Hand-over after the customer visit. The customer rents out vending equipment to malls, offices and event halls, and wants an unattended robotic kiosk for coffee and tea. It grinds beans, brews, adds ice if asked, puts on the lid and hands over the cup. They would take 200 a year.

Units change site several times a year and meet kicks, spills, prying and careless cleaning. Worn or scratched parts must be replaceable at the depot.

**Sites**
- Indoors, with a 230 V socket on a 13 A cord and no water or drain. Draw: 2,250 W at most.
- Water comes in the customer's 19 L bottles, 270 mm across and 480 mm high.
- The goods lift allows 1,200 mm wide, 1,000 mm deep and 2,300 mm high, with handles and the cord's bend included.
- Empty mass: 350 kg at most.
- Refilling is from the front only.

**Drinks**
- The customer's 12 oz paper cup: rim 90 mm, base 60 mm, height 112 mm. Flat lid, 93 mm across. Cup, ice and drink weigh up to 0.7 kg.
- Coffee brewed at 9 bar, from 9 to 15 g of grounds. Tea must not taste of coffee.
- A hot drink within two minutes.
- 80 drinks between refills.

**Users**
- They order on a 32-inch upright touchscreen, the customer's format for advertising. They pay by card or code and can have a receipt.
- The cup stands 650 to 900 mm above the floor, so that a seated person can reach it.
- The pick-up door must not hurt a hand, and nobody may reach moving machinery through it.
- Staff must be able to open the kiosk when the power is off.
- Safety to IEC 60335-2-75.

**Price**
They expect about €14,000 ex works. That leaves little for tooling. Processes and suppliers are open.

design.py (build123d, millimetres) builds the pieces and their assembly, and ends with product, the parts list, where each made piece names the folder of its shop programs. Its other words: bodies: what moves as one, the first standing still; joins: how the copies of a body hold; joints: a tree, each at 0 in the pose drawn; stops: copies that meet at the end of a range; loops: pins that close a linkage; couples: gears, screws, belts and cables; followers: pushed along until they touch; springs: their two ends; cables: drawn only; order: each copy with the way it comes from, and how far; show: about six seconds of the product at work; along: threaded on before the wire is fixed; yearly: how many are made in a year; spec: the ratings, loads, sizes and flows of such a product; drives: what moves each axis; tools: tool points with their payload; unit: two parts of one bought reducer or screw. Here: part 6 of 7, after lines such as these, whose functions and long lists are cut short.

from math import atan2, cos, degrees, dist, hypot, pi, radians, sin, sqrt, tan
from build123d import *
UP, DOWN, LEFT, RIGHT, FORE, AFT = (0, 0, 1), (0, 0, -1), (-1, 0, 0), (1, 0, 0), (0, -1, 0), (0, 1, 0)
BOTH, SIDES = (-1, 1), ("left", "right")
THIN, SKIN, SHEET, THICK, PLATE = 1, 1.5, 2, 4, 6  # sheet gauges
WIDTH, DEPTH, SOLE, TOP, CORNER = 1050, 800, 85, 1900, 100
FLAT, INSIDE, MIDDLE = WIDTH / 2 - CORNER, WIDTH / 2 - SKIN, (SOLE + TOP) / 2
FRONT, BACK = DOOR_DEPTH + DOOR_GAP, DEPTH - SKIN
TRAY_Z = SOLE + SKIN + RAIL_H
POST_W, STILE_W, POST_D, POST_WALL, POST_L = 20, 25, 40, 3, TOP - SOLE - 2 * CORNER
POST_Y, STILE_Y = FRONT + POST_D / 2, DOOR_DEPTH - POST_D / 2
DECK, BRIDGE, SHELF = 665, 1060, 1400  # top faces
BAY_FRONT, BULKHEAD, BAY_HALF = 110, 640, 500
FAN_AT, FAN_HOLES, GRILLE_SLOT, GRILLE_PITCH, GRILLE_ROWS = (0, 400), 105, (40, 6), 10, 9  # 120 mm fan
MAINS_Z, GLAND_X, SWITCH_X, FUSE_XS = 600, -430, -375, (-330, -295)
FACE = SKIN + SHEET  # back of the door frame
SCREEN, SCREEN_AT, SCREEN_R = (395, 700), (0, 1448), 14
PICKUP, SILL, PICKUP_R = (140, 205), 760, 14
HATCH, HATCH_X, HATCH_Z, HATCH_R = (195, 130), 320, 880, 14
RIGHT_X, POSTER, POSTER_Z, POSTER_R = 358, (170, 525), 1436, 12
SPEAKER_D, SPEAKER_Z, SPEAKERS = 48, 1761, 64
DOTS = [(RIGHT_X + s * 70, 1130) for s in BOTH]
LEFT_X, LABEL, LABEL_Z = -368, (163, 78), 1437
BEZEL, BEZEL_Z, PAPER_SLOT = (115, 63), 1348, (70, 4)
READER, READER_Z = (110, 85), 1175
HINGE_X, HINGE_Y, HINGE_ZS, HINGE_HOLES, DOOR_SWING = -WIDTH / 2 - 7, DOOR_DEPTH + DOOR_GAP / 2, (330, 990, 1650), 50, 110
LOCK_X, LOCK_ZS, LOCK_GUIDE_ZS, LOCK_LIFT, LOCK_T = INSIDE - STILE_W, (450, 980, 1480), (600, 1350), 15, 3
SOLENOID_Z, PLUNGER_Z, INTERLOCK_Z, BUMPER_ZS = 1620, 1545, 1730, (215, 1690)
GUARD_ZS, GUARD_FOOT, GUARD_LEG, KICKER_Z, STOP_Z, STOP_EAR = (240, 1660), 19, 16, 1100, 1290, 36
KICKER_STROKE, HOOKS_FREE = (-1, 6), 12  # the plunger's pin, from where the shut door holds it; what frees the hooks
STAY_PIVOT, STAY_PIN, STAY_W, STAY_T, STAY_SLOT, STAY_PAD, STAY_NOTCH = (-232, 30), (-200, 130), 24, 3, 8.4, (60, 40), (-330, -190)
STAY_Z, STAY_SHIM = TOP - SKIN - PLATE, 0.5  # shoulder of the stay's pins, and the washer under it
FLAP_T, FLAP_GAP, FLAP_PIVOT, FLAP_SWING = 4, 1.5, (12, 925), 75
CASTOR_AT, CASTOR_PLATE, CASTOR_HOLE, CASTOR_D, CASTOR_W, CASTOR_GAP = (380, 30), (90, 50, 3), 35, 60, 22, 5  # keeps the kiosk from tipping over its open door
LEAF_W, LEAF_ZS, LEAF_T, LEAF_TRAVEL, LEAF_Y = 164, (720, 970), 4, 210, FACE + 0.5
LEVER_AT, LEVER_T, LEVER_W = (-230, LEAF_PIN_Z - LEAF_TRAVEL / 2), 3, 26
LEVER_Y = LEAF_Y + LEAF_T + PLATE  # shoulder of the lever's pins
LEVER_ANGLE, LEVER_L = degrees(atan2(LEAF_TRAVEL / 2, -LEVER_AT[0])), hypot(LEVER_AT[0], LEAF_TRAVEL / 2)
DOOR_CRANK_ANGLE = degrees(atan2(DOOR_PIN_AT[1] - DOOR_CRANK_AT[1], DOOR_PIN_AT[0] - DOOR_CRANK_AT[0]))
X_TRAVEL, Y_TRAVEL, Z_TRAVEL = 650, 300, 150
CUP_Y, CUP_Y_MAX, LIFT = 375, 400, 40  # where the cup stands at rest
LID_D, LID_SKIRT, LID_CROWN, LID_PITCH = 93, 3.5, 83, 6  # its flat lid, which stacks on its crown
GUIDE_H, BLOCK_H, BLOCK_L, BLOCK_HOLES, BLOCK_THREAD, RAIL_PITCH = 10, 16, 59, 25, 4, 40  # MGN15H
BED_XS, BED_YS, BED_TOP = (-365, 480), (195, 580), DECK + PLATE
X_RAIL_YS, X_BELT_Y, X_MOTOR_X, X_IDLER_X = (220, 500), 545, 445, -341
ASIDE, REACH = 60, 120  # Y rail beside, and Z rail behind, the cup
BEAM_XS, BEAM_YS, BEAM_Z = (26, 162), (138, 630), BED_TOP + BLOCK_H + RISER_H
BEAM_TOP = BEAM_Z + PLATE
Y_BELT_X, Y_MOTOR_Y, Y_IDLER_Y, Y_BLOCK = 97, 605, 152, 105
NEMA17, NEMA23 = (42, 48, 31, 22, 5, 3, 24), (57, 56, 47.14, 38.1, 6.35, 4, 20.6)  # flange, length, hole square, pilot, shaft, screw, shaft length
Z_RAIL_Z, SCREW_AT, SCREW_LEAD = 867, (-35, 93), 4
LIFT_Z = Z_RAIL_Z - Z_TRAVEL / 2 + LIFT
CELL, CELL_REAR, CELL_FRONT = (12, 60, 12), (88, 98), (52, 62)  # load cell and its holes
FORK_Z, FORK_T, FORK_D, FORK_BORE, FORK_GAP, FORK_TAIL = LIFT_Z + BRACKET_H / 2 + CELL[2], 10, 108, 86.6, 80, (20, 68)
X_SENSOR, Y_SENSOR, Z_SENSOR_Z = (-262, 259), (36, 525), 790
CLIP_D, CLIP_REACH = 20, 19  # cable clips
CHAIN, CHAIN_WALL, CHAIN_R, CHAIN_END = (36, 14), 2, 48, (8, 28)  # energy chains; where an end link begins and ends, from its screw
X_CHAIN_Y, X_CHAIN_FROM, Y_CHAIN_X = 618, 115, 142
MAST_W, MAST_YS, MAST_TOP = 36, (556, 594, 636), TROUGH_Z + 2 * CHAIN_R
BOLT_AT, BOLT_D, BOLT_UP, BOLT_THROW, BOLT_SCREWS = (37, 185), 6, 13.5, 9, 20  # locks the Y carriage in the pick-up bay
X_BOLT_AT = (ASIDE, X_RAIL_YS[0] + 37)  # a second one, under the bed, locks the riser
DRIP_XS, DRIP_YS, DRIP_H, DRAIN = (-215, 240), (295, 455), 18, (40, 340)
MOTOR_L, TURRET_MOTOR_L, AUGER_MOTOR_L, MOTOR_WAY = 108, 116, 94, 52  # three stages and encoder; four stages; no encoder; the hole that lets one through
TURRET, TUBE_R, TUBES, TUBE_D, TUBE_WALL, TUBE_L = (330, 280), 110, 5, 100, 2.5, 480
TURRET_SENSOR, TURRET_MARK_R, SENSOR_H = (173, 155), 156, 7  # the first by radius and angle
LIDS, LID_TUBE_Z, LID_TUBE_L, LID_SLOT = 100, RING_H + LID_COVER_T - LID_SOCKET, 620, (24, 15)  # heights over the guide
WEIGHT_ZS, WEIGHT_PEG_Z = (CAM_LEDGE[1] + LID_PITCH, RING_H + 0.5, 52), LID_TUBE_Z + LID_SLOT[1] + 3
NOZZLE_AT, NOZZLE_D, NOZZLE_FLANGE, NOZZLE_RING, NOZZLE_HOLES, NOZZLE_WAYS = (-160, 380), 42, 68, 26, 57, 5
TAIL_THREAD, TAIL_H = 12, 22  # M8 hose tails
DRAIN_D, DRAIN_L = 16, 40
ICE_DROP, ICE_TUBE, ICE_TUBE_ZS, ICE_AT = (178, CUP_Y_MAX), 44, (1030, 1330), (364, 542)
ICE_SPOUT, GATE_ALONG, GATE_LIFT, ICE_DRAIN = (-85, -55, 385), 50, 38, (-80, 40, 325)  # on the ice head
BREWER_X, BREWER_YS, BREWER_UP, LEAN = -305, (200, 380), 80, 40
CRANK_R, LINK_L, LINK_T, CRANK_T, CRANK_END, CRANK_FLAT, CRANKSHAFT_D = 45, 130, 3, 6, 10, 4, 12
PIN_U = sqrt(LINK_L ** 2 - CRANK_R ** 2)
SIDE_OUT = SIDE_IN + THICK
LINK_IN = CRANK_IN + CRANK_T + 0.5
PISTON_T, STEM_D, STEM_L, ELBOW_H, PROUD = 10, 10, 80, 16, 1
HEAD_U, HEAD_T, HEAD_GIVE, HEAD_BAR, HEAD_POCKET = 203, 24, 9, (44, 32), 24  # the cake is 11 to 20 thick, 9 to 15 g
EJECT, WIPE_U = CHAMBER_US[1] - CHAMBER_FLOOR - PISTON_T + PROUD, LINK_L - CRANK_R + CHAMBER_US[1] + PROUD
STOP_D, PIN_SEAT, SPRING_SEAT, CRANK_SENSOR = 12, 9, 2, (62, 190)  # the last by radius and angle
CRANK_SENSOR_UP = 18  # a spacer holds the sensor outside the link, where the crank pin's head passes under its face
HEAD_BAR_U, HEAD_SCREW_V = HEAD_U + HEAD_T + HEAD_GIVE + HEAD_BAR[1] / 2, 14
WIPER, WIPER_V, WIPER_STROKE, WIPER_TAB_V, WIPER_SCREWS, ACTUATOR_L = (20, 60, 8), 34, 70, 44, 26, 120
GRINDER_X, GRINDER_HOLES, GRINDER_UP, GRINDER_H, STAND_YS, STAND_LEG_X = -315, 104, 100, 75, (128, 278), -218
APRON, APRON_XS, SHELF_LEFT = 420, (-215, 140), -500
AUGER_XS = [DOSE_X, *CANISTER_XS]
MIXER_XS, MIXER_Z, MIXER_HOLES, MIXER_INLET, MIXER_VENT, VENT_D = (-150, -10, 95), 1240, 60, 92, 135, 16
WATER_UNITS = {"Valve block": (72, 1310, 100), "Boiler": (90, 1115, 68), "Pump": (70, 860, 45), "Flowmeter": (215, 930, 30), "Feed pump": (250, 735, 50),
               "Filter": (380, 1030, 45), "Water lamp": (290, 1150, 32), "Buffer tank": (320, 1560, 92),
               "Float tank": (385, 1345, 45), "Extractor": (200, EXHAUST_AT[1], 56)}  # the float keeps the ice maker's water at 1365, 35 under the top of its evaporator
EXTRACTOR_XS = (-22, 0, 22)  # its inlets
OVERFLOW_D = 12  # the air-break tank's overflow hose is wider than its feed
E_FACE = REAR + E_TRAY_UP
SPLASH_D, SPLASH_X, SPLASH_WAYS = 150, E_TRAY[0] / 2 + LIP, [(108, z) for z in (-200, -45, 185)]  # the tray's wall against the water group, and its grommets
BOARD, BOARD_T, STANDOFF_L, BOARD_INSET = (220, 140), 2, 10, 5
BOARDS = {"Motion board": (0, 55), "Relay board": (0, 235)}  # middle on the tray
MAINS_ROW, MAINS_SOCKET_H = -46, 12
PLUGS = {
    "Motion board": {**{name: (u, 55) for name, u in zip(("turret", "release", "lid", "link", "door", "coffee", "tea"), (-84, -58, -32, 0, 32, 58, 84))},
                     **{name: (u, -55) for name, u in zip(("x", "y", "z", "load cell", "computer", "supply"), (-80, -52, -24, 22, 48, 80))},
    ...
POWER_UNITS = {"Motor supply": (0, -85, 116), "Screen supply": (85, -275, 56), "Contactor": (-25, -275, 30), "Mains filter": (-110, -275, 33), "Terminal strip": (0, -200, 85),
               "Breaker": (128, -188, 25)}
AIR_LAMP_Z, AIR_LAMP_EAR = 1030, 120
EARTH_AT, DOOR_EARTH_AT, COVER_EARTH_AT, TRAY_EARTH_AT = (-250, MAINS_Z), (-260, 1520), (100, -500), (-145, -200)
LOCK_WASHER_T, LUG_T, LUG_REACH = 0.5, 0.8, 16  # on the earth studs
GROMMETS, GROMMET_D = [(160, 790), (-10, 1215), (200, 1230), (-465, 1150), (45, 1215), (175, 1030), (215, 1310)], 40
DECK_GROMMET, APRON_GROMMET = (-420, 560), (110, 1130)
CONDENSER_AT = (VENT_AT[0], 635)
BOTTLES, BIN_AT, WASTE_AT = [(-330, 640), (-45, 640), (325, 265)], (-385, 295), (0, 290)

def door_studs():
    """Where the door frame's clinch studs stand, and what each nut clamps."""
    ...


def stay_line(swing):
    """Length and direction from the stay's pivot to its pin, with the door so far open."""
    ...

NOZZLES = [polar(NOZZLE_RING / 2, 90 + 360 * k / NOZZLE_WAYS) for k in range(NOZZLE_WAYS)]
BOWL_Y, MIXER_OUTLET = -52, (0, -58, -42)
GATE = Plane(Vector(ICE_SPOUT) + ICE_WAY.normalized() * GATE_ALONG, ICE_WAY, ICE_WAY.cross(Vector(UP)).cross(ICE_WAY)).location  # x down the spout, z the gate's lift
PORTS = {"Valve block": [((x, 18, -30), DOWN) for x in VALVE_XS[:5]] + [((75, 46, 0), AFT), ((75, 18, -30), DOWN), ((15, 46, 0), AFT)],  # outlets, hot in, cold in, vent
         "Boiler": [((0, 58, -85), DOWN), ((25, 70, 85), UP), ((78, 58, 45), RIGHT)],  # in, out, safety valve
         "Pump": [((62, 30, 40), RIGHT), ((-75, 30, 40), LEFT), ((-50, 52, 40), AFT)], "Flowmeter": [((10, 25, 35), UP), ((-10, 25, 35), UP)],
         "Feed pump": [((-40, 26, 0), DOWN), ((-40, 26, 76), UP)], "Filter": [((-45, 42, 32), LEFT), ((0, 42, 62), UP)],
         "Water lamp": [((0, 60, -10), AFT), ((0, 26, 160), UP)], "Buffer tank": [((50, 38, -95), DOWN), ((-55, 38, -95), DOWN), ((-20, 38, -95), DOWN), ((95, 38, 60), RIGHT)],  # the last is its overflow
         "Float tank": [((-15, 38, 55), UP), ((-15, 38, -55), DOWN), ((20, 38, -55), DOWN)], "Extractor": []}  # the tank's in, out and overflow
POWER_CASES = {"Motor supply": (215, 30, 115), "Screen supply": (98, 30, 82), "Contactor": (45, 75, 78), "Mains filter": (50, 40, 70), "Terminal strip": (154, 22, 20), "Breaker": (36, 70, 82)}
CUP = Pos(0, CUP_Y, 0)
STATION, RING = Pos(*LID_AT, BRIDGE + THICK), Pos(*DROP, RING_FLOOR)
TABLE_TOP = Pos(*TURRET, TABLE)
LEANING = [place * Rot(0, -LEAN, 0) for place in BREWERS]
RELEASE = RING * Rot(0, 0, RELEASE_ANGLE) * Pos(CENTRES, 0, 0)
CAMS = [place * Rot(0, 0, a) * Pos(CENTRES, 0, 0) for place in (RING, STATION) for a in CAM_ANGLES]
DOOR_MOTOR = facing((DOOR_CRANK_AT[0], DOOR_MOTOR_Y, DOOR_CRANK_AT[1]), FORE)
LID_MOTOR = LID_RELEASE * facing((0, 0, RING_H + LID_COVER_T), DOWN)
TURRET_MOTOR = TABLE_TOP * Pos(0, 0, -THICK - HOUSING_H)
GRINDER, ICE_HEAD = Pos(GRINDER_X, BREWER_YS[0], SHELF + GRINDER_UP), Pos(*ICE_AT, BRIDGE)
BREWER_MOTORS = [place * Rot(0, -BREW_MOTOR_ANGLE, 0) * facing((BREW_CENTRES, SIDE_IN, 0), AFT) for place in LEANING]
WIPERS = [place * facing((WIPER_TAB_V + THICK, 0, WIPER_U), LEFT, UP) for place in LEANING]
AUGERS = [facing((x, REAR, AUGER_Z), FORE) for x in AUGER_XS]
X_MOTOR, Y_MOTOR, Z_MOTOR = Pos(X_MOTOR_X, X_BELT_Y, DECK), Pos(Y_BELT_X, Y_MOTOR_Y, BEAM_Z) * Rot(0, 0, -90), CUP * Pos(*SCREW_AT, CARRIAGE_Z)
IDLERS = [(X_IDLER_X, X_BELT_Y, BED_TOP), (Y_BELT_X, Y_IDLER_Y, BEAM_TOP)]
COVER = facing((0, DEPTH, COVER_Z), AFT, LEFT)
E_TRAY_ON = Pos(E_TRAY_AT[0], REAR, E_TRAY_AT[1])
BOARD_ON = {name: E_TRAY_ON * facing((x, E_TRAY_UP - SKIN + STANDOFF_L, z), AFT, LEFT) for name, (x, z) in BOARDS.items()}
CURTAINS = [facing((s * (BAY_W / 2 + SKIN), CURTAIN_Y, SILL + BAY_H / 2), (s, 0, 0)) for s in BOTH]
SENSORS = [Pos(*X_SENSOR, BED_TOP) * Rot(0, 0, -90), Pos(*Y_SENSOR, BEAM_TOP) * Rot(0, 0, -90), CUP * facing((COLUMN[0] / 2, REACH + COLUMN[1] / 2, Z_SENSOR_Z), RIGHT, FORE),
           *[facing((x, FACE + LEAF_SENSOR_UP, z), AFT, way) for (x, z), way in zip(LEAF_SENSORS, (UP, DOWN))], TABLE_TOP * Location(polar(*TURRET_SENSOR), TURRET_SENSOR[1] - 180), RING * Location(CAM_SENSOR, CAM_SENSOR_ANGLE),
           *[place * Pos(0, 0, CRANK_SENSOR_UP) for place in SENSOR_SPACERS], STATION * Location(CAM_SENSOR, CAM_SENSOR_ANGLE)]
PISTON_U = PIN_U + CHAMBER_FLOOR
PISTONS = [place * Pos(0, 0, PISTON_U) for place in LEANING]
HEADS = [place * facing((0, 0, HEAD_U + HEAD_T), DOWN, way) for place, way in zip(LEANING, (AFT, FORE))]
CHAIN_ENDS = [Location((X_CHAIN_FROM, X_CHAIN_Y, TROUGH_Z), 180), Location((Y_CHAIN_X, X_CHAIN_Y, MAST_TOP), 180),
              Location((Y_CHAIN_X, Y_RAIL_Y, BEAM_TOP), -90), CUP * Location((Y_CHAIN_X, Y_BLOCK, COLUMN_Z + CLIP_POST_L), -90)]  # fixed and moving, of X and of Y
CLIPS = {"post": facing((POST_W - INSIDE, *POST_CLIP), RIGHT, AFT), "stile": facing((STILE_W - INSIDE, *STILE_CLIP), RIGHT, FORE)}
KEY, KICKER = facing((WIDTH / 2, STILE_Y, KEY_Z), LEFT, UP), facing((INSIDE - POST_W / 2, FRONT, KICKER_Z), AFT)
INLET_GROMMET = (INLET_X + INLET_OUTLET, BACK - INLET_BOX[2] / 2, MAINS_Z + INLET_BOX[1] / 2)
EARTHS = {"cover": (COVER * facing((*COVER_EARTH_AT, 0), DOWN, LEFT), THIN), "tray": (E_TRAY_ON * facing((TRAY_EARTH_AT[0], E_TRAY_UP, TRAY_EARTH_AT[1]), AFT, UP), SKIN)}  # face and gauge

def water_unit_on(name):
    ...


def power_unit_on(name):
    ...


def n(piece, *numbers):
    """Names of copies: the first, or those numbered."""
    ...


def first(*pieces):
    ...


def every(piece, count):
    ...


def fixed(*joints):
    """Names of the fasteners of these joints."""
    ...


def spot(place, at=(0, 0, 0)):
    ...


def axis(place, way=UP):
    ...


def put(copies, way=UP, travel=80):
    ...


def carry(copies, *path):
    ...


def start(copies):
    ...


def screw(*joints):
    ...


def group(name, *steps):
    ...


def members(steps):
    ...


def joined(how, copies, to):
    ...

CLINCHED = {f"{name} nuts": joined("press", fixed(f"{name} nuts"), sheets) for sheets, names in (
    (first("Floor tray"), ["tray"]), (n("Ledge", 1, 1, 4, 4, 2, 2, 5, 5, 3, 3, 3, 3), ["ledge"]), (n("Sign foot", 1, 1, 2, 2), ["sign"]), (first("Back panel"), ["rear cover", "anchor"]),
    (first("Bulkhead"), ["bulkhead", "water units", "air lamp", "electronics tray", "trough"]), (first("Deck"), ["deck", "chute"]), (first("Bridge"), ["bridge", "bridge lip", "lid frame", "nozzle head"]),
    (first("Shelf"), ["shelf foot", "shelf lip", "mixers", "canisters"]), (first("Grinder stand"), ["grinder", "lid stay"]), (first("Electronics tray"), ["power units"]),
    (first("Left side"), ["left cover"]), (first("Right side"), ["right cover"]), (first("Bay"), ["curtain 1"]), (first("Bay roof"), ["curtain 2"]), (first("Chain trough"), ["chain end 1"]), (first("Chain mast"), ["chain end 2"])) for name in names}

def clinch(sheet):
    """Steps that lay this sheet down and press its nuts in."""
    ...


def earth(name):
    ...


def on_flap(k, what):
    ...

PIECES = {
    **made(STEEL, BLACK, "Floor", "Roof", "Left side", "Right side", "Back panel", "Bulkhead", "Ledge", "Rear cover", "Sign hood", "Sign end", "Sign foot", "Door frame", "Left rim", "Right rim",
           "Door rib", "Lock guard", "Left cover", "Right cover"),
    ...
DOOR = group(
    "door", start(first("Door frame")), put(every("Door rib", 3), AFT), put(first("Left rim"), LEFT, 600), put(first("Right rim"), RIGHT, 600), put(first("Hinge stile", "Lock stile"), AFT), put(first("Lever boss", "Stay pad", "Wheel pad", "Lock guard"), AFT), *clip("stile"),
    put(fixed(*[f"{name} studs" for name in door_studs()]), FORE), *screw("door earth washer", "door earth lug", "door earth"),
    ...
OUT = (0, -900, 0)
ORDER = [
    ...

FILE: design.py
    group("lid weight", start(first("Lid weight")), *screw("weight peg")), carry(["@lid weight"], (0, 0, LID_TUBE_L + 15), OUT),
    put(first(*WATER_UNITS), AFT, 250), *screw("water units"),
    group("electronics", *clinch("Electronics tray-1"), put(fixed("standoffs"), FORE), put(n("Thin grommet", 2, 3, 4), RIGHT), *earth("tray"), put(first(*BOARDS, *POWER_UNITS), AFT), *screw("boards", "power units")), put(["@electronics"], AFT, 250), *screw("electronics tray"),
    carry(n("Bottle", 1, 2), (0, 0, 16), OUT), carry(n("Bottle", 3) + first("Grounds bin", "Waste tank"), (0, 0, 16), OUT), carry(first("Cup"), (0, 0, 45), OUT),
    *screw("keepers"), carry(first("Door switch"), (-20, 0, 0), OUT), *screw("interlock"), carry(first("Stop button"), (-20, 0, 0), OUT), *screw("stop button"),
    put(every("Door bumper", 2), FORE), put(first("Kicker", "Kicker pin"), FORE),
    *screw("stay shim"), carry(first("Stay"), (0, 0, -30), OUT), *screw("stay brake", "stay pin"),
    DOOR, carry(["@door"], (0, 0, HOOKS_FREE), (0, -250, 0)),
    *[put(n("Hinge", k) + n("Hinge leaf", k), LEFT) for k in (1, 2, 3)], *screw("cabinet hinges", "door hinges"),
    carry(fixed("stay pivot"), (0, 0, -50), (0, 690, 0), (0, 0, -150), (0, 200, 0)),  # the door is hung open, and this screw goes in from the front before it is shut
    group("rear cover", start(first("Rear cover")), *earth("cover"), put(first("Fan"), FORE), *screw("fan", "fan nuts")), put(["@rear cover"], AFT), *screw("rear cover"),
    put(first("Left cover"), LEFT), put(first("Right cover"), RIGHT), *screw("left cover", "left cover front", "right cover", "right cover front"),
]

DROPPERS = ("cup", "lid")
CAM_NAMES = [f"{what} cam {k}" for what in DROPPERS for k in (1, 2, 3)]
MOVING = {
    "x carriage": n("Rail block", 1, 2) + first("Belt clamp", "Riser", "Drive riser", "Beam", "Y rail", "Stepper", "Y belt") + n("Buffer", 5, 6) + n("Sensor", 2) + n("Idler axle", 2)
    + first("Chain mast", "Bolt solenoid") + n("Chain end", 2, 3) + fixed("x flag", "beam", "y rail", "sensor 2", "y motor", "y idler", "bolt", "mast", "chain end 2", "chain end 2 nuts", "chain end 3"),
    "y carriage": n("Rail block", 3) + n("Belt clamp", 2) + first("Carriage", "Column", "Column cap", "Z rail", "Screw bearing", "Shield", "Clip post") + n("Chain end", 4) + n("Stepper", 2) + n("Buffer", 7, 8) + n("Sensor", 3)
    + fixed("y flag", "carriage washers", "carriage", "z motor", "column", "cap", "z rail", "sensor 3", "shield", "clip post", "chain end 4"),
    "lift": n("Rail block", 4) + first("Lift bracket", "Lead nut", "Load cell", "Fork", "Cup") + fixed("lift bracket", "lead nut", "load cell", "fork"),
    "x rotor": first("X motor shaft", "X pulley") + fixed("x pulley"), "x idler": first("Idler"),
    "y rotor": first("Stepper shaft", "Y pulley") + fixed("y pulley"), "y idler": n("Idler", 2),
    "z rotor": n("Stepper shaft", 2) + first("Coupling", "Lead screw", "Screw bearing ring") + fixed("lead screw"),

    "turret": first("Turret motor shaft", "Turret hub", "Turret bearing ring") + every("Turret disc", 2) + every("Cup tube", TUBES) + fixed("turret disc", "turret mark washers", "turret marks", "turret mark nuts"),
    "release rotor": first("Release motor shaft") + n("Pinion", 7), "lid rotor": first("Lid motor shaft", "Lid pinion") + fixed("lid pinion"), "lid weight": first("Lid weight") + fixed("weight peg"),
    **{f"{what} ring": n("Ring gear", k + 1) for k, what in enumerate(DROPPERS)},
    **{name: n("Cup cam", k + 1) + n("Pinion", k + 1) + fixed(f"cam mark {k + 1}") for k, name in enumerate(CAM_NAMES)},
    **{f"{drink} {body}": copies for k, drink in ((1, "coffee"), (2, "tea")) for body, copies in (
        ("rotor", n("Brewer motor shaft", k) + n("Pinion", 7 + k)), ("wiper", n("Wiper", k) + n("Wiper rod", k) + fixed(f"wiper {k}")),
        ("head", n("Brew head", k) + n("Head spring", k) + n("Elbow", k + 2) + n("Piston seal", k + 2) + n("Filter disc", k + 2) + fixed(f"filter {k + 2}")),
        ("crank", n("Crankshaft", k) + n("Brew crank", k) + n("Crank gear", k) + fixed(f"crank pin {k} front", f"crank pin {k} rear")),
        *[(f"{side} link", n("Brew link", link) + n("Link bush", 2 * link - 1, 2 * link)) for side, link in (("front", 2 * k - 1), ("rear", 2 * k))],
        ("chamber", n("Chamber", k) + fixed(*[f"{pin} {k} {side}" for pin in ("chamber pin", "guide pin") for side in ("front", "rear")])),
        ("piston", n("Piston", k) + n("Elbow", k) + n("Piston seal", k) + n("Filter disc", k) + n("Piston spring", k) + n("Spring seat", k) + fixed(f"filter {k}")))},
    "burr": first("Grinder burr"), "ice auger": first("Ice auger"), "ice gate": first("Ice gate"), "bolt": first("Bolt"), "x bolt": n("Bolt", 2), "castor wheel": first("Castor wheel"), "kicker": first("Kicker pin"),
    **{f"auger {k}": n("Auger", k) + n("Auger motor shaft", k) + n("Auger dog", k) for k in range(1, 7)},
    **{f"whipper {k}": n("Whipper", k) for k in (1, 2, 3)},
    "lock bar": first("Lock bar", "Lock plunger") + fixed("plunger", "key pin"), "key": first("Key plug", "Key cam") + fixed("key washer", "key cam"),
    **{f"hatch {k}": n("Hatch flap", k) + n("Hatch handle", k) + n("Hatch lug", 2 * k - 1, 2 * k) + fixed(f"handle {k}", *on_flap(k, "insert"), *on_flap(k, "pin")) for k in (1, 2)},
    "leaf": first("Leaf", "Leaf shoe") + fixed("shoe", "leaf pin"), "door lever": first("Door lever"), "stay": first("Stay"),
    "door crank": first("Door crank", "Door motor shaft") + fixed("door crank", "door crank pin"),
}
ON_DOOR = [copy for copy in members(DOOR["steps"]) if not any(copy in copies for copies in MOVING.values())] + every("Hinge leaf", 3) + fixed("door hinges", "stay pivot")


def joint(name, kind, on, at, way, limits=None, moves=None, **more):
    return {"name": name, "type": kind, "on": on, "moves": moves or name, "at": list(at), "axis": list(way), **({"range": list(limits)} if limits else {}), **more}


def drive(name, by, rated, peak, speed):
    return {"joint": name, "by": by, "rated": rated, "peak": peak, "speed": speed}


DRINKS = ("coffee", "tea")
BREWING = list(zip((1, 2), DRINKS, LEANING))
Y_RANGE, Z_RANGE = (CUP_Y_MAX - Y_TRAVEL - CUP_Y, CUP_Y_MAX - CUP_Y), (-LIFT, Z_TRAVEL - LIFT)
PULLEY_TURN = 360 / (20 * 3)  # degrees of a pulley a millimetre
CUP_POINT = [0, CUP_Y, FORK_Z + FORK_T]


def run(d, finish, *way):
    """A cable or hose through these corners, bent to three diameters' radius. Among them, a name is the body that carries what follows, and a number a wider radius for it."""
    body, radius, corners = "cabinet", 0, []
    for step in way:
        if isinstance(step, str):
            body = step
        elif isinstance(step, int):
            radius = step
        else:
            corners.append((body, Vector(step), max(radius, 3.1 * d)))
    legs = [b[1] - a[1] for a, b in zip(corners, corners[1:])]
    through = [(*corners[0][:2], legs[0])]
    for (body, at, radius), before, after in zip(corners[1:], legs, legs[1:]):
        back = radius * tan(radians(before.get_angle(after) / 2))
        through += [(body, at - before.normalized() * back, before), (body, at + after.normalized() * back, after)] * (back > 1)
    through.append((*corners[-1][:2], legs[-1]))
    return {"d": d, "finish": finish, "through": [[body, [round(v, 1) for v in at], [round(v, 3) for v in leg.normalized()]] for body, at, leg in through]}


def lane(k, way, pitch=5):
    """The way of the k-th cable in a bundle."""
    shift = Vector(((0, 0, 0), (1, 0, -1), (-1, 0, 1), (0, 1, -1), (0, -1, 1), (1, -1, 0), (-1, 1, 0), (-1, -1, -1))[k]) * pitch
    return [step if isinstance(step, (str, int)) else Vector(step) + shift for step in way]


def out(at, way, length=22):
    """From a socket or nipple straight outward."""
    return [Vector(at), Vector(at) + Vector(way) * length]


def into(place, at, way, length=22):
    return out(spot(place, at), axis(place, way), length)[::-1]


def plug(board_name, name):
    u, v = PLUGS[board_name][name]
    at = Vector(spot(BOARD_ON[board_name], (u, v, BOARD_T + MAINS_SOCKET_H * (v == MAINS_ROW))))
    return out(at, AFT, RUN - at.Y)


def motion(name):
    return plug("Motion board", name)


def relay(name):
    return plug("Relay board", name)


def terminal(name, k):
    _, depth, high = POWER_CASES[name]
    return out(spot(power_unit_on(name), (10 * k, depth - 4, 6 - high / 2)), AFT, RUN + 10 - E_FACE - depth)


def nipple(name, k, length=30):
    return into(water_unit_on(name), *PORTS[name][k], length)


def on_unit(name, at, way=AFT):
    return into(water_unit_on(name), at, way, 26)


def to_gearmotor(place, length=MOTOR_L):
    return into(place, (0, -23, 8 - length), FORE, 17)


def to_stepper(place, motor):
    return into(place, (0, motor[0] / 2 + 6, 5 - motor[1]), AFT, 24)


def to_sensor(k):
    return into(SENSORS[k], (-6, 0, SENSOR_H / 2), LEFT)


def to_lug(name):
    return into(EARTHS[name][0], (0, LUG_REACH, LOCK_WASHER_T + 2.1), AFT, 14)


def to_computer(x, z):
    return into(Pos(SCREEN_AT[0], FACE + 45, SCREEN_AT[1]), (x, 16, 77 * z), (0, 0, z), 40)


def through(k):
    (x, z) = GROMMETS[k]
    return [(x, RUN, z), (x, BULKHEAD - 35, z)]


def to_nozzle(k, length=40):
    return into(Pos(*NOZZLE_AT, BRIDGE), (*NOZZLES[k], PLATE + TAIL_H), UP, length)


def past_wall(k):
    """Through a grommet in the splash wall, from the electrics' side."""
    return [spot(E_TRAY_ON, (SPLASH_X + s * 26, *SPLASH_WAYS[k])) for s in BOTH]


def chain(k, across, ends=(-28, -28)):
    """Through energy chain k, 0 for X or 1 for Y, so far off its middle, from before its fixed end link to beyond its moving one."""
    fixed_end, moving_end = CHAIN_ENDS[2 * k:2 * k + 2]
    travel, middle = (X_TRAVEL / 2, Y_RANGE[1])[k], CHAIN[1] / 2
    bow = CHAIN_END[1] + travel / 2 + CHAIN_R + 1
    return [spot(fixed_end, (ends[0], across, middle)), CHAIN_R - 1, spot(fixed_end, (bow, across, middle)), ("x carriage", "y carriage")[k],
            spot(fixed_end, (bow, across, middle + 2 * CHAIN_R)), 0, spot(moving_end, (ends[1], across, middle))]


def to_beam(k):
    """The k-th lead of the handler, from the boards to the beam's rear end."""
    across, x = 5 * k - 12.5, GROMMETS[0][0]
    return [*lane(k, [*past_wall(0), (x - 60, RUN, 820), (x, RUN, GROMMETS[0][1]), (x, 670, GROMMETS[0][1])]), (x, X_CHAIN_Y - across, GROMMETS[0][1]), *chain(0, across),
            (BEAM_XS[1] + 10, 575 - across, MAST_TOP - 30)]


def to_carriage(k):
    across = 5 * k - 15
    return [*to_beam(k), (BEAM_XS[1] + 10, 548, BEAM_TOP + CHAIN[1] / 2), *chain(1, across, (-150, -28 - 3 * k))]


def to_waste(k, *way):
    """A drain down the rear bay; it ends over the waste tank, which slides out under it."""
    x, y = 112 + 10 * k, WASTE_AT[1] + 80
    return [*way, (x, RUN + 36, 600), (x, y + 60, 560), (x - 60, y, 530), (x - 60, y, DRAIN_END)]


RUN, POWER, SIGNAL, EARTH, HOSE, DRAIN_END = 750, "black rubber", "grey plastic", "#8fb030 plastic", "#e8e4d8 rubber", 480
EYE = {name: Vector(spot(place, (CLIP_REACH, 0, CLIP_D / 2 + 2))) for name, place in CLIPS.items()}
TO_APRON = [*past_wall(2), *through(1), (APRON_GROMMET[0], APRON + 50, APRON_GROMMET[1]), (APRON_GROMMET[0], APRON - 45, APRON_GROMMET[1])]
TO_DOOR = [(-440, RUN, 1400), (-478, RUN, 1820), (-478, 140, 1820), *[(EYE["post"].X, EYE["post"].Y, z) for z in (1780, 1420)],
           "door", *[(EYE["stile"].X, EYE["stile"].Y, z) for z in (1420, 1590)], (-270, 65, 1590)]
UNDER_DECK = [(DECK_GROMMET[0], RUN, 900), (DECK_GROMMET[0], 690, 630), (*DECK_GROMMET, 630), (*DECK_GROMMET, 682)]
DOWN_LOW, TO_RIGHT, UP_RIGHT = [*past_wall(0), (-24, RUN, 614)], [*past_wall(1), (150, RUN, 985)], [*past_wall(2), (140, RUN, 1215)]
OVER_WALL, OUT_OF_BOX = [(-90, RUN, 1385), (-20, RUN, 1385)], [Vector(INLET_GROMMET) + Vector(0, 0, z) for z in (-12, 30)]
MAINS_LOADS = {  # the way to each, its plug, and the terminal of its earth wire
    "boiler": (past_wall(2), into(water_unit_on("Boiler"), (-8, 58, 90), UP, 45), 5), "pump": (lane(7, past_wall(1)), on_unit("Pump", (10, 54, 40)), 4),
    "grinder": ([*through(3), (GRINDER_X, 520, 1355), (GRINDER_X, 320, 1355)], into(GRINDER, (0, 40, -113), AFT, 40), -4),
    "ice head": (lane(3, [*UP_RIGHT, *through(2)]), into(ICE_HEAD, (-80, 20, 30), LEFT, 40), 2),
    "condenser": ([*lane(3, DOWN_LOW), (95, RUN, 590), (150, 680, 260)], into(Pos(*CONDENSER_AT, TRAY_Z), (-80, -35, 120), LEFT, 60), 0)}

# Rails: 230 V from a 13 A cord, by switch, two 12.5 A fuses, filter and 30 mA breaker to the terminal strip. From there 12 V 8.5 A (screen supply) for screen, computer,
# printer and readers; and, through the contactor that the stop button and the door switch drop, 24 V 14.6 A (motor supply) and the relay board's 230 V.
# All loads together would draw 12.3 A; the controller holds the heater off while the grinder runs, and pulses it so that the kiosk stays at 2250 W.
# Motion board, 24 V: X, Y and Z steppers on DRV8825 (2 A); door, turret, release, lid and brewer gear motors and the two wipers on DRV8871 (limited to 2.1 A, the door's and
# the wipers' to 0.36 A), the encoders in the same six-core cables; ten sensors, light curtain, flowmeter, boiler probe and three levels on its inputs; load cell on an HX711; RS232 to the computer.
# Relay board, 24 V by MOSFETs (3 A): six augers, three whippers, six valves, feed pump, two lamps, fan, extractor, ice gate, two bolts and lock. 230 V by relays (16 A): boiler,
# pump, grinder, ice head and condensing unit, each with an earth wire of its own from the terminal strip. No axis has a brake; the bolts hold X and Y while the pick-up door is open.
# Resettable fuses guard each 24 V socket of the relay board (1.1 or 2 A) and the sensors' 24 V on the motion board (1.1 A).
# Back panel, door, rear cover and electronics tray each have an earth stud. Clips hold both ends of the door's loop; the handler's leads run in two energy chains.
CABLES = [
    run(9, POWER, (GLAND_X, DEPTH + 300, 4.5), (GLAND_X, DEPTH + 70, 4.5), (GLAND_X, DEPTH + 70, MAINS_Z), (GLAND_X, 745, MAINS_Z), (SWITCH_X + 5, 745, MAINS_Z), (SWITCH_X + 5, DEPTH - 24, MAINS_Z)),
    *[run(3, POWER, *out((SWITCH_X + 5 * s, DEPTH - 24, MAINS_Z + 10), FORE, 36), *out((x, DEPTH - 32, MAINS_Z), FORE, 28)[::-1]) for s, x in zip(BOTH, FUSE_XS)],
    *[run(3, POWER, *out((x, DEPTH - 20, MAINS_Z + 6), UP, 10), *lane(j, OUT_OF_BOX), *terminal("Mains filter", k)[::-1]) for j, k, x in zip((2, 0), (-2, -1), FUSE_XS)],
    run(3, EARTH, (GLAND_X, DEPTH - 10, MAINS_Z), (GLAND_X, 760, MAINS_Z), (GLAND_X + 20, 785, MAINS_Z - 32), *out((EARTH_AT[0], BACK - 2.6, MAINS_Z - LUG_REACH), DOWN, 16)[::-1]),
    run(3, EARTH, *out((EARTH_AT[0], BACK - 3.4, MAINS_Z + LUG_REACH), UP, 12), *lane(1, OUT_OF_BOX), *terminal("Terminal strip", -1)[::-1]),
    *[run(3, EARTH, *terminal("Terminal strip", k), *way, *to_lug(name)) for name, k, way in (("cover", 1, [(-130, RUN - 10, 780)]), ("tray", -5, [(-355, 700, 830)]))],
    *[run(d, POWER, *terminal(*a), *terminal(*b)[::-1]) for d, a, b in (
        (6, ("Mains filter", 2), ("Breaker", -1)), (6, ("Breaker", 1), ("Terminal strip", -6)), (6, ("Terminal strip", -3), ("Contactor", -1)), (6, ("Terminal strip", 6), ("Screen supply", -4)),
        (6, ("Contactor", 0), ("Motor supply", -8)))],
    run(7, POWER, *terminal("Contactor", 1), (-205, RUN + 20, 800), (-370, RUN + 20, 1000), *relay("mains")[::-1]),
    run(6, POWER, *terminal("Motor supply", -5), *motion("supply")[::-1]), run(6, POWER, *terminal("Motor supply", -3), (-385, RUN, 1000), *relay("supply")[::-1]), run(5, SIGNAL, *motion("link"), *relay("link")[::-1]),
    run(5, POWER, *terminal("Terminal strip", 3), *lane(1, [*TO_RIGHT, *through(2)]), (240, 440, 1130), (499.5, 440, 1130), (499.5, 180, 1130), *out((INSIDE - POST_W - 15, POST_Y + 42, STOP_Z - 12), AFT)[::-1]),
    run(5, POWER, *out((INSIDE - POST_W - 15, POST_Y + 42, STOP_Z + 12), AFT), *out((INSIDE - POST_W - 4, POST_Y + 17, INTERLOCK_Z), AFT)[::-1]),
    *[cable for name, (way, end, k) in MAINS_LOADS.items() for cable in (run(6, POWER, *relay(name), *way, *end), run(3, EARTH, *terminal("Terminal strip", k), *lane(6, way), end[0] + Vector(4, 0, 4), end[1]))],
    *[run(CHAIN[1] - 2 * CHAIN_WALL, "black plastic", ("cabinet", "x carriage")[k], *chain(k, s * (CHAIN[0] - CHAIN[1]) / 2, (CHAIN_END[1],) * 2)) for k in (0, 1) for s in BOTH],
    run(6, POWER, *motion("x"), *DOWN_LOW, (X_MOTOR_X, RUN, 614), *to_stepper(X_MOTOR, NEMA23)),
    run(4, POWER, *relay("x bolt"), *lane(4, DOWN_LOW), (X_BOLT_AT[0], RUN - 5, 619), *out((X_BOLT_AT[0], X_BOLT_AT[1] + 11, DECK - 10), AFT, 26)[::-1]),
    run(4, SIGNAL, *motion("x home"), *UNDER_DECK, (DECK_GROMMET[0], 440, 682), (X_SENSOR[0], 440, 680), *to_sensor(0)),
    run(5, POWER, *motion("y"), *to_beam(0), (BEAM_XS[1] + 10, Y_MOTOR_Y, BEAM_Z - 43), to_stepper(Y_MOTOR, NEMA17)[1]),
    run(4, SIGNAL, *motion("y home"), *to_beam(1), (Y_SENSOR[0], 575, 750), *to_sensor(1)),
    run(5, POWER, *motion("z"), *to_carriage(2), (SCREW_AT[0], 525, 826), *to_stepper(Z_MOTOR, NEMA17)),
    run(4, SIGNAL, *motion("z home"), *to_carriage(3), (24, 535, 826), *to_sensor(2)),
    run(4, SIGNAL, *motion("load cell"), *to_carriage(4), (50, 530, 826), (50, 530, 780), "lift", (50, CUP_Y + 94, 780), *into(CUP, (CELL[0] / 2, 94, FORK_Z - CELL[2] / 2), RIGHT, 44)),
    run(4, POWER, *relay("bolt"), *to_beam(5), (BEAM_XS[1] + 10, 562, BEAM_Z - 10), (110, 500, BEAM_Z - 10), *out((BOLT_AT[0] + 11, BOLT_AT[1], BEAM_Z - 10), RIGHT, 62)[::-1]),
    run(4, POWER, *relay("air lamp"), *lane(7, [*TO_RIGHT, *through(5)]), *out((90, BULKHEAD - 22, AIR_LAMP_Z), FORE, 18)[::-1]),
    run(4, SIGNAL, *motion("waste level"), *lane(2, DOWN_LOW), (100, RUN, 590), (120, 560, 450), *out((WASTE_AT[0] + 60, WASTE_AT[1] + 134, 450), AFT, 26)[::-1]),
    # Stations
    run(5, POWER, *motion("lid"), *lane(0, TO_APRON), (60, 320, 1137), *to_gearmotor(LID_MOTOR * Rot(0, 0, 180))),
    run(4, SIGNAL, *motion("lid mark"), *lane(1, TO_APRON), (60, 300, 1100), (-20, 125, 1080), (-125, 114, 1068), (-150, 114, 1068), (-150, 137, 1068), *to_sensor(9)[1:]),
    run(4, SIGNAL, *motion("turret mark"), *lane(2, TO_APRON), *to_sensor(5)),
    run(4, SIGNAL, *motion("cam mark"), *lane(3, TO_APRON), (110, 185, 1130), *to_sensor(6)),
    run(5, POWER, *motion("release"), *lane(0, [*TO_RIGHT, *through(5)]), (225, 480, 1035), *to_gearmotor(RELEASE * Pos(0, 0, -THICK))),
    run(5, POWER, *motion("turret"), *lane(3, [*TO_RIGHT, *through(5)]), (TURRET[0], 450, 1036), *to_gearmotor(TURRET_MOTOR * Rot(0, 0, 180), TURRET_MOTOR_L)),
    run(4, POWER, *relay("ice gate"), *lane(1, [*UP_RIGHT, *through(6)]), (245, 600, 1480), (200, 480, 1545), *into(ICE_HEAD * GATE, (0, 0, 79 + GATE_LIFT), UP, 26)),
    run(4, SIGNAL, *motion("ice level"), *lane(5, [*UP_RIGHT, *through(6)]), (243, 600, 1500), *into(ICE_HEAD, (-123, 30, 555), LEFT)),
    *[run(5, POWER, *motion(drink), *lane(k + 1, through(3), 6), (-236, 560, 1160 + 8 * k), (-228, y - 10, 1160 + 8 * k), *to_gearmotor(BREWER_MOTORS[k])) for k, drink, y in zip((0, 1), DRINKS, BREWER_YS)],
    *[run(4, SIGNAL, *motion(f"{drink} mark"), *lane(k + 3, through(3), 6), *[(-488, y, 1078 + 5 * k) for y in (560, y - SIDE_OUT - CRANK_SENSOR_UP - SENSOR_H / 2)], *to_sensor(7 + k)) for k, drink, y in zip((0, 1), DRINKS, BREWER_YS)],
    *[run(4, POWER, *motion(f"{drink} wiper"), *lane(k + 5, through(3), 6), (-245, 560, 1320 + 6 * k), (-245, y + 60, 1320 + 6 * k), *into(WIPERS[k], (0, 8, 15 - ACTUATOR_L), AFT)) for k, drink, y in zip((0, 1), DRINKS, BREWER_YS)],
    *[run(4, POWER, *relay(f"whipper {k + 1}"), *lane(k + 4, [*past_wall(2), *through(1)]), *out((x, APRON + 65, MIXER_Z), AFT, 40)[::-1]) for k, x in enumerate(MIXER_XS)],
    *[run(4, POWER, *relay(f"auger {k + 1}"), *OVER_WALL * (AUGER_XS[k] > 0), *to_gearmotor(place, AUGER_MOTOR_L)) for k, place in enumerate(AUGERS)],
    # Rear bay
    run(4, POWER, *relay("fan"), (-100, RUN + 10, 1450), *into(COVER, (60, FAN_AT[1], -12), RIGHT, 40)),
    run(4, POWER, *relay("extractor"), *lane(3, OVER_WALL), (120, RUN + 5, 1385), *on_unit("Extractor", (20, 60, -20))),
    run(6, POWER, *relay("valves"), *lane(4, past_wall(2)), *on_unit("Valve block", (-15, 36, 40))),
    run(4, SIGNAL, *motion("probe"), *lane(5, past_wall(2)), *on_unit("Boiler", (0, 114, 35))),
    run(4, SIGNAL, *motion("flowmeter"), *lane(4, TO_RIGHT), *on_unit("Flowmeter", (0, 36, 0))),
    run(4, POWER, *relay("feed pump"), *lane(5, TO_RIGHT), *on_unit("Feed pump", (25, 47, 38))),
    run(4, POWER, *relay("water lamp"), *lane(6, TO_RIGHT), *on_unit("Water lamp", (0, 26, -40), DOWN)),
    run(4, SIGNAL, *motion("tank level"), *lane(4, OVER_WALL), (250, RUN, 1380), *on_unit("Buffer tank", (0, 72, 0))),
    # Service door
    run(6, POWER, *terminal("Screen supply", 3), (-430, RUN + 15, 950), *lane(0, TO_DOOR), *to_computer(-30, 1)),
    run(4, SIGNAL, *motion("computer"), *lane(1, TO_DOOR), *to_computer(-10, 1)),
    run(5, POWER, *motion("door"), *lane(2, TO_DOOR), (-160, 70, 1590), (-160, 70, 585), *to_gearmotor(DOOR_MOTOR)),
    run(4, SIGNAL, *motion("door open"), *lane(3, TO_DOOR), (-200, 65, 1585), (-200, 60, 520), *to_sensor(3)),
    run(4, SIGNAL, *motion("door shut"), *lane(4, TO_DOOR), (-185, 60, 1595), (-185, 60, 715), *to_sensor(4)),
    run(4, SIGNAL, *motion("curtain"), *lane(5, TO_DOOR), (-95, 66, 1590), (-95, 66, 972), *into(CURTAINS[0], (0, -88, 7), FORE, 20)),
    run(4, SIGNAL, "door", *into(CURTAINS[0], (4, -88, 7), FORE, 32)[::-1], *into(CURTAINS[1], (4, 88, 7), AFT, 32)),
    run(4, POWER, *relay("lock"), *lane(6, TO_DOOR), (400, 65, 1590), *out((LOCK_X - 32, STILE_Y, SOLENOID_Z), LEFT)[::-1]),
    run(3, EARTH, *terminal("Terminal strip", -2), (-445, RUN, 950), *lane(7, TO_DOOR), *out((DOOR_EARTH_AT[0], FACE + 2.6, DOOR_EARTH_AT[1] + LUG_REACH), UP, 30)[::-1]),
    *[run(5, SIGNAL, "door", *to_computer(x, z)[::-1], *way, *out(at, side, 26)[::-1]) for x, z, way, at, side in (
        (10, -1, [], (80, FACE + 45, 1200), AFT), (-10, -1, [(-240, 62, 1230)], (LEFT_X + 62, 35, READER_Z), RIGHT), (-30, -1, [(-240, 62, 1323)], (LEFT_X + 62, 25, BEZEL_Z), RIGHT),
        (10, 1, [(-240, 75, 1560)], (LEFT_X + 70, 14, LABEL_Z + 20), RIGHT), (30, 1, [(240, 65, 1700)], (RIGHT_X - 65, 20, SPEAKER_Z), LEFT), (30, -1, [(245, 62, 1200)], (RIGHT_X - 80, 18, DOTS[0][1]), LEFT))],
    # Water: bottles, feed pump, filter, lamp, tank, flowmeter, pump, boiler or the cold way round it, valves, brewers and mixers, nozzles.
    # Hoses end in push-in fittings or under ear clamps, and each bottle's in a float valve that shuts when it is empty; these are not drawn
    *[run(8, HOSE, (x, y, TRAY_Z + 15), (x, y, 632), *way, *nipple("Feed pump", 0, 60)) for (x, y), way in zip(BOTTLES, ([(-330, 700, 632), (150, 700, 632)], [(-45, 712, 632), (150, 712, 632)], [(210, 265, 632), (210, 668, 632)]))],
    *[run(d, HOSE, *nipple(*a)[::-1], *way, *nipple(*b)) for d, a, way, b in (
        (8, ("Feed pump", 1), [(290, 700, 900)], ("Filter", 0)), (8, ("Filter", 1), [(360, 745, 1140)], ("Water lamp", 0)), (8, ("Water lamp", 1), [], ("Buffer tank", 2)),
        (8, ("Buffer tank", 1), [(250, 710, 1330), (250, 710, 1060)], ("Flowmeter", 0)), (6, ("Flowmeter", 1), [(162, 672, 995)], ("Pump", 0)),
        (6, ("Pump", 1), [(-35, 700, 1000)], ("Boiler", 0)), (6, ("Boiler", 1), [], ("Valve block", 5)), (6, ("Pump", 2), [(30, RUN + 25, 1000), (165, RUN + 25, 1190), (165, 700, 1250)], ("Valve block", 6)),
        (8, ("Buffer tank", 0), [], ("Float tank", 0)))],
    run(8, HOSE, *nipple("Float tank", 1)[::-1], (320, RUN, 1235), *lane(4, through(2), 7), *into(ICE_HEAD, (-60, 0, 100), LEFT, 40)),
    *[run(6, HOSE, *nipple("Valve block", k, 20)[::-1], *lane(k, [(GROMMETS[4][0], 662, GROMMETS[4][1]), (GROMMETS[4][0], 580, GROMMETS[4][1])], 7), *tail) for k, tail in enumerate(
        [[(-236, 560, 1225 + 10 * k), (-236, y, 1225 + 10 * k), f"{drink} piston", *into(PISTONS[k], (18, 0, -STEM_L - SPRING_SEAT - 10), RIGHT, 35)] for k, drink, y in zip((0, 1), DRINKS, BREWER_YS)]
        + [out((x, APRON + 20, MIXER_Z + MIXER_INLET), AFT, 70)[::-1] for x in MIXER_XS])],
    *[run(6, HOSE, f"{drink} head", *into(HEADS[k], (18, 0, -HEAD_GIVE - HEAD_BAR[1] - 10), RIGHT, 66)[::-1], "cabinet", (-215, 295 + 10 * k, 1260), *to_nozzle(k + 2, 60)) for k, drink in enumerate(DRINKS)],
    *[run(8, HOSE, *into(Pos(x, APRON, MIXER_Z), MIXER_OUTLET, DOWN, 26)[::-1], *to_nozzle(k)) for k, x in zip((1, 4, 0), MIXER_XS)],
    # Steam from the mixers' traps; drains of the drip tray, the brewers' vent, the safety valve, the float tank, the ice bin and the air-break tank
    *[run(VENT_D, "grey rubber", *out((x, APRON + 20, MIXER_Z + MIXER_VENT), AFT, 95 - 20 * k), (150 + 25 * k, APRON + 115 - 20 * k, MIXER_Z + MIXER_VENT),
          *into(water_unit_on("Extractor"), (EXTRACTOR_XS[k], -18, 0), FORE, 50)) for k, x in enumerate(MIXER_XS)],
    run(DRAIN_D + 4, HOSE, (*DRAIN, DECK + THIN - DRAIN_L), (*DRAIN, DRAIN_END)),
    *[run(8, HOSE, *to_waste(k, *way, (112 + 10 * k, RUN + 36, 1000))) for k, way in enumerate((
        [*nipple("Valve block", 7, 98)[::-1]], [*nipple("Boiler", 2)[::-1], (190, RUN + 20, 1100)], [*nipple("Float tank", 2)[::-1], (380, RUN + 20, 1180)],
        [*into(ICE_HEAD, ICE_DRAIN, DOWN, 30)[::-1], *lane(4, through(6))[::-1]]))],
    run(OVERFLOW_D, HOSE, *to_waste(5, *nipple("Buffer tank", 3, 45)[::-1], (460, RUN - 10, 1080), (230, RUN - 10, 900), (162, RUN + 30, 800))),
    # Refrigerant lines, from the compressor to the ice head
    *[run(6, "copper", *into(Pos(*CONDENSER_AT, TRAY_Z), (-80, -35, 50 + 25 * k), LEFT, 65)[::-1], *lane(k + 5, [(200, RUN + 30, 300), (200, RUN + 30, GROMMETS[2][1]), through(2)[1]], 7),
          *into(ICE_HEAD, (-60, 0, 170 + 80 * k), LEFT, 40)) for k in (0, 1)],
]

product = {
    "name": "Robotic coffee and tea kiosk",
    "yearly": 200,
    "pieces": PIECES,
    "bodies": {"cabinet": first("Floor"), "door": ON_DOOR, **MOVING},
    "joins": [
        # Cabinet, sign and door frame are MIG stitched, outer seams ground flush; stainless is TIG welded.
        *joined("weld", first("Left side", "Right side", "Back panel") + every("Base rail", 3), first("Floor")), *joined("weld", every("Foot boss", 4), n("Base rail", 1, 1, 2, 2)),
        *joined("weld", first("Roof", "Back panel", "Bulkhead", "Hinge post") + n("Ledge", 1, 2, 3), first("Left side")), *joined("weld", first("Roof", "Back panel", "Bulkhead", "Lock post") + n("Ledge", 4, 5), first("Right side")),
        *joined("weld", every("Gusset", 4), n("Base rail", 1, 1, 2, 2)), *joined("weld", every("Gusset", 4), 2 * first("Left side", "Right side")), *joined("weld", every("Stay pad", 2), first("Left rim", "Roof")), *joined("weld", first("Wheel pad"), first("Right rim")),
        *joined("weld", first("Roof"), first("Back panel")), *joined("weld", every("Sign end", 2), first("Sign hood")), *[join for end in every("Sign end", 2) for join in joined("weld", every("Sign foot", 2), [end])],
        *joined("weld", first("Left rim", "Right rim", "Lever boss") + every("Door rib", 3), first("Door frame")), *joined("weld", first("Hinge stile", "Lock stile", "Left rim"), first("Left rim", "Right rim", "Right rim")),
        *joined("weld", every("Hatch floor", 4), n("Hatch box", 1, 1, 2, 2)), *joined("weld", first("Bay roof", "Drain", "Ice chute", "Lid chute", "Chute half"), first("Bay", "Drip tray", "Bridge", "Bridge") + n("Chute half", 2)),
        *[join for rim in first("Left rim", "Right rim") for join in joined("weld", every("Door rib", 3), [rim])], *joined("weld", first("Lock guard"), first("Lock stile")),
        *joined("weld", every("Floor tray end", 2), first("Floor tray")), *joined("weld", every("Drip tray end", 2), first("Drip tray")), *joined("weld", every("Brewer pan", 2), every("Brewer side", 2)),  # tight all round
        *joined("glue", first("Graphic panel", "Label plate") + every("Speaker grille", 2), first("Door frame")), *joined("glue", first("Bean window", "Printer bezel"), first("Upper panel")),
        *joined("glue", every("Hatch lug", 4), n("Hatch flap", 1, 1, 2, 2)), *joined("glue", every("Door bumper", 2), first("Lock post")),
        *[join for disc in every("Turret disc", 2) for join in joined("glue", every("Cup tube", TUBES), [disc])],
        *[join for k, panel in enumerate(first("Lower panel", "Middle panel", "Upper panel")) for join in joined("glue", fixed(f"panel studs {k}"), [panel])],
        *joined("press", fixed(*[f"{name} studs" for name in door_studs()]), first("Door frame")), *joined("press", fixed("earth stud", "cover earth stud", "tray earth stud"), first("Back panel", "Rear cover", "Electronics tray")),
        *sum(CLINCHED.values(), []),
        *joined("press", fixed("standoffs"), first("Electronics tray")), *joined("press", every("Bush", 4), [f"Brewer {plate}-{k}" for k in (1, 2) for plate in ("front", "side")]),
        *joined("press", fixed("inlet studs"), first("Back panel")), *joined("press", fixed("key pin"), first("Lock bar")), *joined("press", fixed("weight peg"), first("Lid weight")),
        # On the gear motors the flat carries the torque, and retaining compound keeps the hub in its place.
        *joined("glue", n("Pinion", 7, 8, 9) + first("Turret hub"), first("Release motor shaft") + every("Brewer motor shaft", 2) + first("Turret motor shaft")),
        *joined("press", every("Pinion", 6), every("Cup cam", 6)), *joined("press", every("Link bush", 8), [link for link in every("Brew link", 4) for _ in BOTH]),
        *joined("press", every("Brew crank", 2) + every("Crank gear", 2), 2 * every("Crankshaft", 2)),
        *joined("press", first("Screw bearing", "Turret bearing", "Turret bearing ring") + fixed("door crank pin"), first("Column cap", "Turret housing", "Turret hub", "Door crank")),
        *joined("press", fixed(*on_flap(1, "insert"), *on_flap(2, "insert")), every("Hatch lug", 4)),  # set with heat
        *joined("press", fixed(*[f"guide pin {k} {side}" for k in (1, 2) for side in ("front", "rear")]), n("Chamber", 1, 1, 2, 2)),
        *joined("clamp", n("Stepper shaft", 2) + first("Lead screw"), first("Coupling")),
        *joined("snap", every("Grommet", len(GROMMETS) + 2), len(GROMMETS) * first("Bulkhead") + first("Deck", "Shelf")), *joined("snap", every("Thin grommet", 4), first("Inlet box") + 3 * first("Electronics tray")),
        *joined("snap", first("Main switch") + every("Fuse holder", 2), first("Back panel")),
        *joined("rests", every("Bottle", 3) + first("Grounds bin", "Waste tank"), first("Floor tray")), *joined("rests", first("Drip tray", "Bean hopper", "Cup"), first("Deck", "Grinder", "Fork")),
        *joined("rests", first("Lid tube", "Lid"), first("Lid cover", "Hatch floor")),
    ],
    "joints": [
        joint("x", "slide", "cabinet", (ASIDE, X_RAIL_YS[1], BED_TOP + GUIDE_H), RIGHT, (-X_TRAVEL / 2, X_TRAVEL / 2), "x carriage"),
        joint("y", "slide", "x carriage", (ASIDE, CUP_Y + Y_BLOCK, BEAM_TOP + GUIDE_H), AFT, Y_RANGE, "y carriage"),
        joint("z", "slide", "y carriage", (0, CUP_Y + REACH - GUIDE_H, LIFT_Z), UP, Z_RANGE, "lift"),
        joint("x rotor", "hinge", "cabinet", spot(X_MOTOR), UP), joint("x idler", "hinge", "cabinet", IDLERS[0], UP),
        joint("y rotor", "hinge", "x carriage", spot(Y_MOTOR), UP), joint("y idler", "hinge", "x carriage", IDLERS[1], UP),
        joint("z rotor", "hinge", "y carriage", spot(Z_MOTOR), UP),
        joint("turret", "hinge", "cabinet", spot(TABLE_TOP), UP),

        joint("bolt", "slide", "x carriage", (*BOLT_AT, BEAM_Z), UP, (0, BOLT_THROW)),
        joint("x bolt", "slide", "cabinet", (*X_BOLT_AT, DECK), UP, (0, BOLT_THROW)),
        joint("cup release", "hinge", "cabinet", spot(RELEASE), UP, moves="release rotor"), joint("lid separator", "hinge", "cabinet", spot(LID_MOTOR), UP, moves="lid rotor"),
        *[joint(f"{what} ring", "hinge", "cabinet", spot(place), UP) for what, place in zip(DROPPERS, (RING, STATION))],
        *[joint(name, "hinge", "cabinet", spot(cam), UP) for name, cam in zip(CAM_NAMES, CAMS)],
        joint("lid weight", "slide", "cabinet", spot(STATION, (0, 0, WEIGHT_PEG_Z)), UP, (0, (LIDS - 1) * LID_PITCH), comes_out=True),
        *[j for k, drink, place in BREWING for j in (
            joint(f"{drink} crank", "hinge", "cabinet", spot(place), AFT), joint(f"{drink} rotor", "hinge", "cabinet", spot(BREWER_MOTORS[k - 1]), AFT),
            *[joint(f"{drink} {side} link", "hinge", f"{drink} crank", spot(place, (CRANK_R, s * (LINK_IN + LINK_T / 2), 0)), AFT) for s, side in zip(BOTH, ("front", "rear"))],
            joint(f"{drink} chamber", "slide", "cabinet", spot(place, (0, 0, PIN_U)), axis(place), (LINK_L - CRANK_R - PIN_U, LINK_L + CRANK_R - PIN_U)),
            joint(f"{drink} piston", "slide", f"{drink} chamber", spot(place, (0, 0, PISTON_U)), axis(place), (0, EJECT)),
            joint(f"{drink} head", "slide", "cabinet", spot(place, (0, 0, HEAD_BAR_U)), axis(place), (0, HEAD_GIVE), holds_by="load"),
            joint(f"{drink} wiper", "slide", "cabinet", spot(WIPERS[k - 1]), axis(WIPERS[k - 1]), (0, WIPER_STROKE), after={f"{drink} crank": 90}))],
        joint("ice gate", "slide", "cabinet", spot(ICE_HEAD * GATE), axis(GATE), (0, GATE_LIFT)),
        joint("kicker", "slide", "cabinet", spot(KICKER), FORE, KICKER_STROKE),
        joint("grinder", "hinge", "cabinet", spot(GRINDER), UP, moves="burr"), joint("ice auger", "hinge", "cabinet", (*ICE_AT, BRIDGE + 50), UP),
        *[joint(f"auger {k + 1}", "hinge", "cabinet", spot(place), AFT) for k, place in enumerate(AUGERS)],
        *[joint(f"whipper {k + 1}", "hinge", "cabinet", (x, APRON, MIXER_Z), AFT) for k, x in enumerate(MIXER_XS)],
        joint("service door", "hinge", "cabinet", (HINGE_X, HINGE_Y, HINGE_ZS[1]), DOWN, (0, DOOR_SWING), "door", after={"lock": LOCK_LIFT}, holds_by=first("Lock bar") + fixed("keepers")[:1]),
        joint("stay", "hinge", "door", (*STAY_PIVOT, STAY_Z - 2), UP, (0, DOOR_SWING + stay_line(DOOR_SWING)[1] - stay_line(0)[1]), after={"lock": LOCK_LIFT}),
        joint("lock", "slide", "door", (LOCK_X, STILE_Y, LOCK_ZS[1]), UP, (0, LOCK_LIFT), "lock bar"),
        joint("key", "hinge", "door", spot(KEY), LEFT, after={"lock": LOCK_LIFT}, holds_by="hand"),
        joint("castor wheel", "hinge", "door", (*CASTOR_AT, CASTOR_GAP + CASTOR_D / 2), RIGHT, holds_by="hand"),
        *[joint(f"hatch {k + 1}", "hinge", "door", (s * HATCH_X, *FLAP_PIVOT), LEFT, (0, FLAP_SWING), holds_by="hand") for k, s in enumerate(BOTH)],
        joint("pick-up door", "slide", "door", (0, LEAF_Y + LEAF_T / 2, SILL), DOWN, (0, LEAF_TRAVEL), "leaf"),
        joint("door lever", "hinge", "door", (LEVER_AT[0], LEVER_Y + 2, LEVER_AT[1]), AFT, (0, 2 * LEVER_ANGLE)),
        joint("door crank", "hinge", "door", spot(DOOR_MOTOR), AFT, (0, 2 * DOOR_CRANK_ANGLE)),
    ],
    "stops": [{"joint": name, "at": at, "between": between} for name, at, between in (
        *[(name, at, n("Rail block", block_no) + n("Buffer", buffer + k)) for name, limits, block_no, buffer in (("x", (-X_TRAVEL / 2, X_TRAVEL / 2), 1, 1), ("y", Y_RANGE, 3, 5), ("z", Z_RANGE, 4, 7)) for k, at in enumerate(limits)],
        ("lid weight", 0, fixed("weight peg") + first("Lid tube")),
        *[(name, at, first(*pieces)) for name, limits, pieces in (("bolt", (0, BOLT_THROW), ("Bolt", "Bolt solenoid")), ("ice gate", (0, GATE_LIFT), ("Ice gate", "Ice head")), ("kicker", KICKER_STROKE, ("Kicker pin", "Kicker"))) for at in limits],
        *[stop for k, drink, _ in BREWING for stop in ((f"{drink} head", 0, n("Elbow", k + 2) + n("Head bar", k)), (f"{drink} head", HEAD_GIVE, n("Brew head", k) + n("Head bar", k)),
                                                       *[(f"{drink} wiper", at, n("Wiper rod", k) + n("Wiper actuator", k)) for at in (0, WIPER_STROKE)])],
        *[("x bolt", at, n("Bolt", 2) + n("Bolt solenoid", 2)) for at in (0, BOLT_THROW)],
        *[("pick-up door", at, first("Leaf", "Leaf guide")) for at in (0, LEAF_TRAVEL)],
        *[("lock", at, first("Lock bar") + fixed("lock guides")[:1]) for at in (0, LOCK_LIFT)],
        ("service door", DOOR_SWING, first("Stay") + fixed("stay pin")),
        *[stop for k in (1, 2) for stop in ((f"hatch {k}", 0, n("Hatch handle", k) + first("Middle panel")), (f"hatch {k}", FLAP_SWING, n("Hatch lug", 2 * k - 1) + fixed(f"flap stop {k} left")))])],
